**Background**

Owners of single-wafer plasma etch chambers need spare electrostatic chuck pedestals. This is the disc that holds a 200 mm silicon wafer by electric charge, passes radio-frequency power into it, and cools it with helium led behind it. Plasma wears the wafer face. About 600 are needed a year, as middle-priced spares: cost counts, but a failure scraps wafers. The maker is a precision machine shop with no metal-etching line and no budget for dedicated automation.

**Goals**

- Grip with at least twice the lift of 20 torr of helium, from 1,200 V DC on one contact, with a 5 µm mean gap under the wafer.
- Keep the wafer within 50 K of the pedestal at 500 W.
- Leak under 5 sccm of helium.
- Withstand 2,000 V for a minute.
- Touch the wafer with no metal, and stay covered by a wafer 1 mm off centre.
- Weigh 2.5 kg at most.
- Come off the base without levering.
- Let a worn wafer face be renewed on the old body.

**Constraints**

- Wafers: SEMI M1, notched, the notch on the contact's axis.
- Chamber: 0.01 mbar, oxygen and fluorocarbon plasma; no trapped gas, zinc, paint or grease.
- Base: cooled, flat, 230 mm across. It takes heat and up to 1,200 W of RF through bare metal, and feeds helium at the centre. Pedestal at 10 to 80 °C.
- Wafer plane 20.3 ± 0.1 mm above the base. An 8.5 mm collar, its lower inner edge relieved by 2 mm, rests on the rim at 11.5 mm, round a wafer face of at most 198 mm.
- Twelve No. 10 socket cap screws on a 218 mm circle, at 1.7 N m, heads under the collar.
- Two base keys, needing recesses 19.6 and 39 mm long, 2.5 mm deep.
- Four lift pins on 115 by 66.8 mm, in 4.8 mm holes; guides in 12.7 mm bores, 10 mm deep.
- Sprung contact in an insulating housing, 44.8 mm off centre, reaching 1 mm above the base. The base's O-ring round it lies within 38 to 50 mm diameter.

---

**What the face must hold and carry**

Helium at 20 torr is 2.67 kPa. Over a face about 195 mm across (0.0297 m²) it lifts with 79 N at most, so the grip must reach 158 N. The same face passes 500 W. With one contact the chuck is monopolar: the plasma earths the wafer and closes the circuit.

**Holding the wafer**

1. **A bonded film on a metal body.** A solid alumina disc of this volume, about 0.72 dm³, would weigh 2.8 kg, over the limit. A sprayed alumina layer of 0.2 mm could grip, but a worn one must be stripped, resprayed and ground. A film of polyimide and copper is meant to be stripped and replaced without regrinding, so the costly body lives on.

2. **Ply thicknesses.** The upper insulator is 0.07 mm thick over the copper: 0.025 of polyimide and the rest adhesive. At permittivity 3.22 and a 5 µm gap, the field in the gap is 1,200 V / (5 + 70/3.22) µm = 45 V/µm, which pulls with 8.9 kPa. The copper covers about 233 cm², a 285 cm² disc less its openings, so the grip is 208 N. An upper insulator of 0.10 mm would give only 114 N. The lower insulator is 0.05 mm, the copper 0.04 mm, the whole film 0.16 mm.

3. **Heat through the film.** Taking polymer at 0.12 W/m K, 0.12 mm thick over the copper's 233 cm² and 0.16 mm over the other 37 cm² or so, the film passes 26 W/K. At 500 W it drops 19 K.

4. **A round face with two flats.** The pedestal's face is 196 mm across and its film 194.6 mm. A notch reaches up to 1.25 mm into the wafer. With the wafer 1 mm off centre, the notch's bottom stands at 97.75 mm, inside a full 98 mm radius. Flats 193.2 mm apart bring the metal edge there to 96.6 mm and the film's to 95.9 mm.

**Getting 1,200 V through the body**

5. **The contact is cut from the film's own middle.** A soldered pin would need an insulated bore, and its joint would raise a bump under a 0.07 mm skin. A lead over the rim would meet the plasma and run more than 50 mm back under the seals. Instead, a 19 mm tab on a 4 mm lead is slit from the centre of the film, passed through a 20 by 1.6 mm slot and folded into a pocket underneath. Electrode, lead and pad are one foil.

6. **The slot's place follows from the lead.** The flat lead measures 32.9 mm from the tab's centre to its root. Two quarter folds use 3.4 mm and the drop 17.5 mm; the remaining 12 mm carry the tab's centre to 44.9 mm, within 0.1 mm of the sprung contact. That puts the slot 31.1 mm off centre.

7. **Folds on R1.** The film's middle then bends at 1.08 mm radius. The copper strains 0.03/1.08 = 2.8% and the outer polyimide 0.08/1.08 = 7.4%. Annealed foil bears this once, so each fold is made once.

8. **A shallow pocket.** It is 0.6 mm deep and leaves the pad 0.5 mm inside the underside, within the contact's reach. The 10.2 mm window bares 82 mm² of copper. Epoxy potting shuts the slot, which keeps helium away from the contact.

**Leading helium in and keeping it in**

9. **Grooves underneath, closed by the base.** Cross-drilling from the rim would mean 2.3 mm holes 115 mm deep, 50 diameters, with plugs that can trap gas. Eight open grooves, 2 by 2 mm, are simply milled. The one toward the contact becomes a ring round it, 50.8 mm across inside, which leaves room for the base's O-ring outside the slot and pocket.

10. **Nine stepped holes.** One is central and eight lie on a 71.2 mm radius. Each narrows to 0.8 mm, to keep plasma from lighting in it. The step at 15 mm keeps the fine part under 5 mm long; drilled right through from the groove's floor, it would be about 23 diameters deep.

11. **Channels through the film.** The opening left by the tab becomes the hub of eight 2 mm channels, each with a fork. At least 6.7 mm of unbroken film seals the rim and 9 mm each lift pin hole. The copper stays 2 mm inside the film's rim, where plasma attacks, and 1.1 mm inside every other edge. A copper ring at least 3.6 mm wide joins the sectors outside the channels.

**The body and its seat**

12. **Aluminium 6061-T6.** At 500 W it drops about 2 K through its thickness; stainless steel would drop about 21 K and weigh over 5 kg. Hard anodising protects it from the plasma. The underside is faced bare afterwards, for heat and RF.

13. **Rim.** Counterbores 5 mm deep sink the 4.8 mm screw heads under the collar. At 1.7 N m a screw pulls about 1.8 kN, which puts roughly 100 MPa on its seat, well under the alloy's yield of about 275 MPa. Two holes are tapped 1/4-28 UNF for jacking screws; a No. 10 screw still passes them. The unequal key recesses let the chuck seat one way only.

**Making 600 a year**

- Pedestal: turned from a sawn slug, stress relieved, finish turned, then milled and drilled from both sides. This asks for round inside corners and relieved key recesses. The slot is wire cut, so it runs straight through with round ends. The top is lapped before anodising.
- Insulators: whole panels, cut together with one steel-rule die after pressing. Both insulators therefore share one outline.
- Electrode: rolled, annealed copper foil, laser-cut on a pinned carrier because the shop can't etch. It must be one connected piece.
- Potting: low-outgassing epoxy, poured under vacuum.
- Bought in: polyimide films with their adhesives, foil and epoxy. Screws, seals, pins and sprung contact belong to the chamber.

**From flat panels to a sealed chuck**

1. Heat-seal the electrode to the lower panel and peel off its carrier.
2. Add the upper panel, its window over the pad, and vacuum press flat at 125 °C.
3. Tack on the bond layer and die-cut the laminate.
4. Feed the tab through the slot and lower the film on stepped pins in two lift pin holes.
5. Fold the tab into its pocket, shim the lead against the slot's wall, and cure at 125 °C against polished steel.
6. Pull the shim, lay the chuck face down on a silicone dam, and pot the slot.
7. Test flatness, grip, leak and insulation; clean and bag.

**Check against the brief**

- Grip: met at nominal thickness, 208 N against 158 N, but missed at the tolerance's limit: an upper insulator of 0.095 mm gives 125 N. Its tolerance must be cut to allow 0.082 mm at most over the copper, which gives 160 N; then to be confirmed on test.
- Wafer within 50 K: to be tested. The estimate is 35 K, of which 19 K is film.
- Helium leak: to be tested.
- 2,000 V: to be tested. The highest field through the film is 2,000 V / 50 µm = 40 V/µm; polyimide bears about 220.
- No metal on the wafer: met; the copper is covered, and the aluminium lies 0.16 mm lower.
- Covered at 1 mm off centre: met, by 1 mm at the round edge and 1.15 mm at the notch.
- Mass: met, about 2.0 kg against 2.5 kg.
- Removal without levering: not shown. The jacking screws stand over the base's own No. 10 holes, so they need something to push on, such as a set screw turned flush into each; to be settled before release.
- Renewal: to be tested; the old film and potting must come off without harming the anodising.
- Wafer plane: to be tested; 20.3 mm nominal, gauged on each chuck.
- Other interfaces: met in nominal size; the face is 196 mm across against 198 mm, and the land for the base's O-ring is clear from 36 to 50.5 mm against 38 to 50 mm.
- Vacuum and plasma: no zinc, paint or grease, and no cavity is drawn closed; outgassing to be tested.
- Cost: not costed.

Trade-offs and open points:

- Plasma slowly erodes the film's edge, so the film is a wearing part.
- The live pad lies only 0.5 mm inside the mounting face, so the base's insulating housing must face the whole pocket. Its size is still to be asked of the buyer.
- A wafer with a flat instead of a notch would expose the film.
- If all 1,200 W reached the wafer, the film would drop about 46 K. On an 80 °C pedestal its top would reach 126 °C, against 130 °C for the adhesive: almost no margin, and none if the body's own drop of about 5 K comes on top. This stays open: the buyer has yet to say how much power reaches the wafer at 80 °C; failing a lower figure, the adhesive must bear more.

design.py (build123d, millimetres) builds the pieces and their assembly, and ends with product, the parts list, where each made piece names the folder of its shop programs. Its other words: bodies: what moves as one, the first standing still; joins: how the copies of a body hold; flexible: thin and springy; order: each copy with the way it comes from, and how far; set: formed after fitting; part_of: the larger machine; in_place: wound, tied or threaded where it sits; yearly: how many are made in a year; spec: the ratings, loads, sizes and flows of such a product; tolerances: datums, sizes and fits that matter, by piece.

FILE: design.py
"""Electrostatic chuck pedestal for 200 mm wafers: an aluminium pedestal under a polyimide and copper film.

The film is one flex laminate, pressed flat and then die-cut. Its contact tab is cut out of its own middle,
led through a slot and folded into a pocket underneath.
Pieces are drawn wafer face up, the contact toward +y; the assembly lies on its wafer face.
"""
from math import cos, pi, radians, sin

from build123d import *


THICKNESS = 20.3

# Film plies as pressed, from the pedestal up
LOWER_T = 0.05  # 0.025 of polyimide on a bond layer of 0.025
COPPER_T = 0.04
UPPER_T = 0.07  # over the copper: 0.025 of polyimide, and what stays there of its 0.05 of adhesive
FILM_T = LOWER_T + COPPER_T + UPPER_T
FILM_INSET = 0.7
FILM_PIN_D = 6
EDGE_SEAL, SEAL = 2, 1.1  # film beyond the copper at the rim, and at all other edges

# Pedestal
FLANGE_D, FLANGE_T = 230, 11.5
HEIGHT = THICKNESS - FILM_T
SKIM = 0.1  # faced off the underside after anodising
TOP_D, TOP_FLATS = 196, 193.2  # SEMI M1 200 mm wafer, notched only: it overhangs by 2, and its notch lies over a flat
ROOT_R = 1.5
EDGE = 0.5  # chamfers

# Rim holes, for No. 10 socket cap screws (ASME B18.3) at 1.7 N m
BOLT_CIRCLE, BOLTS, BOLT_START = 218, 12, 15
BOLT_D, BOLT_MOUTH = 5.6, 7.2
HEAD_D, HEAD_MOUTH, HEAD_DEPTH = 9.5, 9.9, 5
SEAT_MOUTH = 6.4  # chamfer in the screw's seat
JACK_ANGLES = (135, 315)
JACK_D, JACK_PITCH = 6.35, 25.4 / 28  # 1/4-28 UNF, which a No. 10 screw passes
DRILL_POINT = 118

KEYS = {0: 19.6, 180: 39}  # angle: length
KEY_WALL, KEY_RELIEF_R = 111.1, 1.6
KEY_DEPTH = 2.5

# Lift pin holes
PIN_PITCH = (115, 66.8)
PIN_D, PIN_MOUTH = 4.8, 5.2
PIN_BORE_D, PIN_BORE_DEPTH = 12.7, 10
PIN_CONE_D = 9.5  # leads a standing pin from the bore's floor into its hole

# Helium feed in the underside
SPOKES, GAS_R = 8, 71.2
GROOVE_W = 2
GROOVE_DEPTH = 2
GAS_D, INLET_D, ORIFICE_D = 2.3, 1.8, 0.8
GAS_DEPTH = 15

# Contact pocket and lead slot
CONTACT_ANGLE, CONTACT_Y = 90, 44.8
RING_R = GAS_R - CONTACT_Y
POCKET_D, NECK_W, NECK_R = 21.4, 7.2, 1
POCKET_DEPTH = 0.6  # faces the base's insulating connector, whose O-ring keeps helium and vacuum off the pad
SLOT_Y, SLOT_L, SLOT_W = 31.1, 20, 1.6
FOLD_R = 1  # the slot's mouths, over six times the film's thickness
NECK_MOUTH_L, NECK_MOUTH_W = 6, 1  # the stretch of the slot whose edge is rounded at the neck's floor
NECK_MOUTH_Y = SLOT_Y + (SLOT_W - NECK_MOUTH_W) / 2
POTTING_SUNK = POCKET_DEPTH + FOLD_R  # under the underside
HOLLOW_R = 1.2  # in the potting, where the film is open over the slot

# Helium channels, cut through all plies
CHANNEL_W = 2
SPOKE_END, SPOKE_END_AT_FLAT = 89.5, 88
FORK_ANGLE, FORK_R, FORK_ARM = 50, 12.7, 30

# Lead and contact tab
LEAD_W, TAB_D, PAD_D = 4, 19, 10.2
SLIT = 0.1  # one knife parts lead and tab from the film round them
LANCE_W, HUB_D = LEAD_W + 2 * SLIT, TAB_D + 2 * SLIT  # the room that they leave
FOLD_Y = SLOT_Y + SLOT_W / 2 + FOLD_R
DROP = HEIGHT - POCKET_DEPTH - 2 * FOLD_R  # straight length of the lead in the slot
TAB_Y = 2 * FOLD_Y - DROP - pi * (FOLD_R + FILM_T / 2)  # where the film's centre lands after both folds

# The channel's way round the lead's root
JOG_X, JOG_R = -(LEAD_W + CHANNEL_W) / 2, 2.5
JOG_START, JOG_TURN, JOG_END = 28.8, 35, 37.8

BOLT_ANGLES = [BOLT_START + 360 / BOLTS * i for i in range(BOLTS)]
SPOKE_ANGLES = [360 / SPOKES * i for i in range(SPOKES)]
PINS = GridLocations(*PIN_PITCH, 2, 2).locations
FROM_Y = (Align.CENTER, Align.MIN)


def polar(radius, angle):
    return radius * cos(radians(angle)), radius * sin(radians(angle))


def outline(inset):
    """The wafer face with its two flats, set back by inset."""
    with BuildSketch() as face:
        Circle(TOP_D / 2 - inset)
        Rectangle(FLANGE_D, TOP_FLATS - 2 * inset, mode=Mode.INTERSECT)
    return face.sketch


def contact_pocket():
    """The round pocket and its neck to the slot."""
    with BuildSketch() as pocket:
        with Locations((0, CONTACT_Y)):
            Circle(POCKET_D / 2)
        with Locations((0, SLOT_Y)):
            Rectangle(NECK_W, CONTACT_Y - SLOT_Y, align=FROM_Y)
        fillet(pocket.vertices().group_by(Axis.Y)[1], NECK_R)
    return pocket.sketch


def rounded_mouth(length, width):
    """The room in a slot's rounded mouth, and over it; the face lies at z = 0 and looks up."""
    with BuildPart() as rim:
        with BuildSketch():
            SlotOverall(length + 4 * FOLD_R, width + 4 * FOLD_R)
            SlotOverall(length, width, mode=Mode.SUBTRACT)
        extrude(amount=-2 * FOLD_R)
        fillet(rim.faces().sort_by(Axis.Z)[-1].inner_wires()[0].edges(), FOLD_R)
    with BuildPart() as room:
        with BuildSketch():
            SlotOverall(length + 2 * FOLD_R, width + 2 * FOLD_R)
        extrude(amount=FOLD_R, both=True)
        add(rim.part, mode=Mode.SUBTRACT)
    return room.part


def make_pedestal():
    slot_mouth, neck_mouth = rounded_mouth(SLOT_L, SLOT_W), rounded_mouth(NECK_MOUTH_L, NECK_MOUTH_W)
    with BuildPart() as pedestal:
        # Flange and raised wafer face
        with BuildSketch():
            Circle(FLANGE_D / 2)
        extrude(amount=FLANGE_T)
        chamfer(pedestal.edges().filter_by(GeomType.CIRCLE), EDGE)
        with BuildSketch(Plane.XY.offset(FLANGE_T)):
            add(outline(0))
        extrude(amount=HEIGHT - FLANGE_T)
        flange_top = pedestal.faces().filter_by(Plane.XY).sort_by(Axis.Z)[1]
        fillet(flange_top.inner_wires()[0].edges(), ROOT_R)
        chamfer(pedestal.edges().group_by(Axis.Z)[-1], EDGE)

        # Rim holes; two are tapped for jacking screws
        for angle in BOLT_ANGLES:
            at = polar(BOLT_CIRCLE / 2, angle)
            radius = (JACK_D if angle in JACK_ANGLES else BOLT_D) / 2
            with Locations(Plane((*at, 0), z_dir=(0, 0, -1))):
                CounterSinkHole(radius, BOLT_MOUTH / 2, FLANGE_T, 90)
            with Locations((*at, FLANGE_T)):
                CounterSinkHole(HEAD_D / 2, HEAD_MOUTH / 2, HEAD_DEPTH, 90)
            if angle not in JACK_ANGLES:
                with Locations((*at, FLANGE_T - HEAD_DEPTH)):
                    CounterSinkHole(radius, SEAT_MOUTH / 2, EDGE, DRILL_POINT)

        # Key recesses with relieved corners
        with BuildSketch():
            for angle, length in KEYS.items():
                with PolarLocations(KEY_WALL, 1, angle):
                    Rectangle(FLANGE_D / 2 - KEY_WALL + EDGE, length, align=(Align.MIN, Align.CENTER))
                    with GridLocations(0, length - 2 * KEY_RELIEF_R, 1, 2):
                        Circle(KEY_RELIEF_R)
        extrude(amount=KEY_DEPTH, mode=Mode.SUBTRACT)

        # Lift pin holes, bored wider and coned from below
        with Locations((0, 0, HEIGHT)), Locations(*PINS):
            CounterSinkHole(PIN_D / 2, PIN_MOUTH / 2, HEIGHT, 90)
        with Locations(*PINS):
            Hole(PIN_BORE_D / 2, PIN_BORE_DEPTH)
            with Locations(Plane((0, 0, PIN_BORE_DEPTH), z_dir=(0, 0, -1))):
                CounterSinkHole(PIN_D / 2, PIN_CONE_D / 2, HEIGHT - PIN_BORE_DEPTH, 90)

        # Helium grooves: the one toward the contact runs round it as a ring
        with BuildSketch():
            for angle in SPOKE_ANGLES:
                length = CONTACT_Y - RING_R if angle == CONTACT_ANGLE else GAS_R
                with PolarLocations(length / 2, 1, angle):
                    SlotCenterToCenter(length, GROOVE_W)
        extrude(amount=GROOVE_DEPTH, mode=Mode.SUBTRACT)
        with BuildSketch(), Locations((0, CONTACT_Y)):
            Circle(RING_R + GROOVE_W / 2)
            Circle(RING_R - GROOVE_W / 2, mode=Mode.SUBTRACT)
        extrude(amount=GROOVE_DEPTH, mode=Mode.SUBTRACT)

        # Helium holes, each ending in an orifice
        for places, d in ((Locations((0, 0)), INLET_D), (PolarLocations(GAS_R, SPOKES), GAS_D)):
            with places:
                Hole(d / 2, GAS_DEPTH)
                with Locations(Plane((0, 0, GAS_DEPTH), z_dir=(0, 0, -1))):
                    CounterSinkHole(ORIFICE_D / 2, d / 2, HEIGHT - GAS_DEPTH, DRILL_POINT)

        # Contact pocket and lead slot, rounded at both mouths and where the lead turns into the neck
        extrude(contact_pocket(), amount=POCKET_DEPTH, mode=Mode.SUBTRACT)
        with BuildSketch(), Locations((0, SLOT_Y)):
            SlotOverall(SLOT_L, SLOT_W)
        extrude(amount=HEIGHT, mode=Mode.SUBTRACT)
        with Locations((0, SLOT_Y, HEIGHT), Location((0, SLOT_Y, -SKIM), (0, 180, 0))):
            add(slot_mouth, mode=Mode.SUBTRACT)
        with Locations(Location((0, NECK_MOUTH_Y, POCKET_DEPTH), (0, 180, 0))):
            add(neck_mouth, mode=Mode.SUBTRACT)
    return pedestal.part


def channel(points, radius, grow):
    """A channel with round ends along a line with rounded corners."""
    with BuildSketch() as way:
        with BuildLine():
            FilletPolyline(*points, radius=radius)
            offset(amount=CHANNEL_W / 2 + grow)
        make_face()
    return way.sketch


def channels(grow):
    """The helium channels and the room that the tab leaves, wider by grow at each edge."""
    apex = GAS_R + FORK_R - FORK_R / sin(radians(FORK_ANGLE))
    along, aside = polar(FORK_ARM, FORK_ANGLE)
    fork = channel([(apex + along, -aside), (apex, 0), (apex + along, aside)], FORK_R, grow)
    jog = channel([(JOG_X, JOG_START), (JOG_X, JOG_TURN), (0, JOG_END)], JOG_R, grow)
    with BuildSketch() as pattern:
        Circle(HUB_D / 2 + grow)
        for angle in SPOKE_ANGLES:
            start = JOG_END if angle == CONTACT_ANGLE else 0
            end = SPOKE_END_AT_FLAT if angle % 180 == CONTACT_ANGLE else SPOKE_END
            with PolarLocations((start + end) / 2, 1, angle):
                SlotCenterToCenter(end - start, CHANNEL_W + 2 * grow)
        with PolarLocations(0, SPOKES):
            add(fork)
        add(jog)
        with Locations((JOG_X / 2, JOG_START)):
            SlotCenterToCenter(-JOG_X, CHANNEL_W + 2 * grow)
        Rectangle(LANCE_W + 2 * grow, FOLD_Y, align=FROM_Y)
        with Locations(((LEAD_W + SLIT) / 2, FOLD_Y)):
            Circle(SLIT / 2 + grow)
    return pattern.sketch


def deck(rim=0, seal=0):
    """What lies on the wafer face, set back by rim at the outside and by seal at all other edges."""
    shape, cuts = outline(FILM_INSET + rim), channels(seal)
    with BuildSketch() as sheet:
        add(shape)
        add(cuts, mode=Mode.SUBTRACT)
        with Locations(*PINS):
            Circle(FILM_PIN_D / 2 + seal, mode=Mode.SUBTRACT)
    return sheet.sketch


def tab(seal=0):
    """What lies in the pocket, set back by seal."""
    with BuildSketch() as shape:
        with Locations((0, TAB_Y)):
            Circle(TAB_D / 2 - seal)
        with Locations((0, FOLD_Y)):
            Rectangle(LEAD_W - 2 * seal, TAB_Y - FOLD_Y, align=FROM_Y)
    return shape.sketch


def folded(on_top, in_pocket, z, thickness):
    """A ply z above the wafer face of the pedestal: its sheet, its lead down the slot, and its tab."""
    upper_fold = Axis((0, FOLD_Y, -FOLD_R), (1, 0, 0))
    lower_fold = Axis((0, FOLD_Y, -FOLD_R - DROP), (1, 0, 0))
    with BuildPart() as ply:
        extrude(in_pocket.moved(Pos(Z=POCKET_DEPTH - HEIGHT - z)), thickness, dir=(0, 0, -1))
        end = ply.faces().sort_by(Axis.Y)[0]
        revolve(end, lower_fold, -90)
        section = end.rotate(lower_fold, -90)
        extrude(section, DROP, dir=(0, 0, 1))
        revolve(section.moved(Pos(Z=DROP)), upper_fold, -90)
        extrude(on_top.moved(Pos(Z=z)), thickness, dir=(0, 0, 1))
    return ply.part


def make_lower_insulator():
    # Heat-sealing polyimide that carries the copper. Its bond layer cures at 125 C, which spares the film and the pedestal's temper
    return folded(deck(), tab(), 0, LOWER_T)


def make_electrode():
    # Electrode, lead and contact pad in one rolled foil
    return folded(deck(EDGE_SEAL, SEAL), tab(SEAL), LOWER_T, COPPER_T)


def make_upper_insulator():
    # Coverlay that carries the wafer. Its adhesive, thicker than the copper, embeds every edge of it in one unbroken seal
    sheet, electrode = folded(deck(), tab(), LOWER_T, COPPER_T + UPPER_T), make_electrode()
    with BuildPart() as coverlay:
        add(sheet)
        add(electrode, mode=Mode.SUBTRACT)
        # Window that bares the contact pad
        with Locations((0, TAB_Y, POCKET_DEPTH - HEIGHT)):
            Hole(PAD_D / 2, FILM_T)
    return coverlay.part


def make_slot_potting():
    # Seals the slot between the helium and the contact, embeds the lead's upper fold and backs the film over the mouth
    mouth, lead = rounded_mouth(SLOT_L, SLOT_W), folded(deck(), tab(), 0, FILM_T)
    with BuildPart() as potting:
        with Locations((0, SLOT_Y)):
            add(mouth)
        split(bisect_by=Plane.XY, keep=Keep.BOTTOM)
        with BuildSketch(), Locations((0, SLOT_Y)):
            SlotOverall(SLOT_L, SLOT_W)
        extrude(amount=POTTING_SUNK - HEIGHT)
        add(lead, mode=Mode.SUBTRACT)
        # The hollow that the dam's nose leaves, on the side away from the lead
        with BuildSketch(Plane.YZ.offset(JOG_X - CHANNEL_W / 2)), Locations((SLOT_Y - HOLLOW_R, 0)):
            Circle(HOLLOW_R)
        extrude(amount=CHANNEL_W + LEAD_W + SLIT, mode=Mode.SUBTRACT)
    return potting.part


POSE = Location((0, 0, THICKNESS), (0, 180, 0))

if __name__ == "__main__":
    face = POSE * Pos(Z=HEIGHT)
    assembly = Compound(children=[
        POSE * make_pedestal(),  # Pedestal-1
        face * make_lower_insulator(),  # Lower insulator-1
        face * make_electrode(),  # Electrode-1
        face * make_upper_insulator(),  # Upper insulator-1
        face * make_slot_potting(),  # Slot potting-1
    ])

FILM = {"material": "polyimide film", "finish": "#4f2e18 plastic", "flexible": True, "set": True}
EXPOSED = ["Pedestal-1", "Lower insulator-1", "Upper insulator-1", "Slot potting-1"]  # all but the copper
DOWN = [0, 0, -1]
LAND = polar(GAS_R, BOLT_START)  # a place between the grooves and channels

product = {
    "name": "200 mm electrostatic chuck pedestal",
    "part_of": "plasma etch chamber",  # which has the base, screws, O-rings, lift pins, sprung contact and supplies
    "yearly": 600,
    "pieces": {
        # Dark grey hard anodising all over, with only the underside and the two threads bare
        "Pedestal": {"folder": "pedestal", "material": "aluminium 6061-T6", "finish": "aluminium", "inside": "#262826 anodised aluminium"},
        "Lower insulator": {"folder": "lower_insulator", **FILM},
        "Electrode": {"folder": "electrode", "material": "copper ETP", "finish": "copper", "flexible": True, "set": True},
        "Upper insulator": {"folder": "upper_insulator", **FILM},
        "Slot potting": {"folder": "slot_potting", "material": "cast epoxy", "finish": "black plastic"},
    },
    "bodies": {"chuck": ["Pedestal-1"]},
    "joins": [
        ["Lower insulator-1", "Pedestal-1", "glue"],  # on top, in the pocket, and on the slot's wall, where a shim presses the lead in the cure
        ["Electrode-1", "Lower insulator-1", "glue"],
        ["Upper insulator-1", "Electrode-1", "glue"],
        ["Upper insulator-1", "Lower insulator-1", "glue"],  # the seal round the copper
        ["Slot potting-1", "Pedestal-1", "glue"],
        ["Slot potting-1", "Lower insulator-1", "glue"],
        ["Slot potting-1", "Upper insulator-1", "glue"],
    ],
    "order": [
        {"put": ["Pedestal-1"]},
        # Flat panels on two tooling pins, vacuum pressed at 125 C and 2 MPa; the bond layer is then tacked on, and one stroke cuts all plies
        {"group": "film", "steps": [
            {"put": ["Lower insulator-1"]},
            {"put": ["Electrode-1"], "from": DOWN, "travel": 30},
            {"put": ["Upper insulator-1"], "from": DOWN, "travel": 30},
        ]},
        # The tab is fed through the slot, the film slides down stepped pins in two lift pin holes, the lead is folded; cured against polished steel
        {"put": ["@film"], "from": DOWN, "travel": 30},
        # From the underside, with the film lying on a silicone dam. Last, 2000 V for a minute, to the pedestal and to a wafer in helium
        {"put": ["Slot potting-1"], "in_place": "poured"},
    ],
    "tolerances": {
        "Pedestal": {  # after anodising
            "general": "ISO 2768-fH",
            "datums": [[*LAND, 0], [-KEY_WALL, 0, KEY_DEPTH / 2], [KEY_WALL + KEY_RELIEF_R, KEYS[0] / 2, KEY_DEPTH / 2]],
            "features": [
                {"at": [*LAND, 0], "place": 0.02, "ra": 0.8},  # flat within 0.04: it carries heat and RF, and closes the helium grooves
                {"at": [*LAND, HEIGHT], "place": 0.05, "ra": 0.8},
                *[{"at": [pin.position.X, pin.position.Y, HEIGHT - PIN_MOUTH / 2], "d": PIN_D, "size": [0, 0.2], "position": 0.2} for pin in PINS],
            ],
        },
        "Upper insulator": {  # as bonded, with no step over 0.005 in the band that seals the helium
            "datums": [[*LAND, LOWER_T + COPPER_T]],
            "features": [{"at": [*LAND, FILM_T], "place": 0.025, "ra": 0.4}],
        },
    },
    "spec": {
        "size": [FLANGE_D, FLANGE_D, THICKNESS],
        "grams": 2000,
        "mates": [["Upper insulator-1", "wafer chuck 200", [0, 0, 0], DOWN], ["Pedestal-1", f"PCD {BOLT_CIRCLE}"]],
        "wafer": 200,
        "vacuum": EXPOSED,
        "wetted": EXPOSED,
        "meets": ["O2 plasma", "CF4 plasma", "helium"],
        "mbar": 0.01,
        "range_c": [10, 80],  # of the pedestal
        "celsius": [10, 80],
        "bake_c": 130,  # the most that the adhesive bears for long
        "volts": 1200,  # DC, on the electrode; it is on before the helium comes, and until it is gone
        "watts": 1200,  # RF, through the pedestal; about 500 heats the wafer and drops 19 K across the film, all of it would drop 46 K
        # The nine holes alone, before anodising takes 0.05 off their bore; base and wafer close the grooves at their ends
        "flows": [
            {"of": "helium", "bar": 0.027, "in": [*at, THICKNESS - GROOVE_DEPTH], "out": [*at, FILM_T], "bore": ORIFICE_D}
            for at in [(0, 0), *[polar(GAS_R, angle) for angle in SPOKE_ANGLES]]
        ],
    },
}
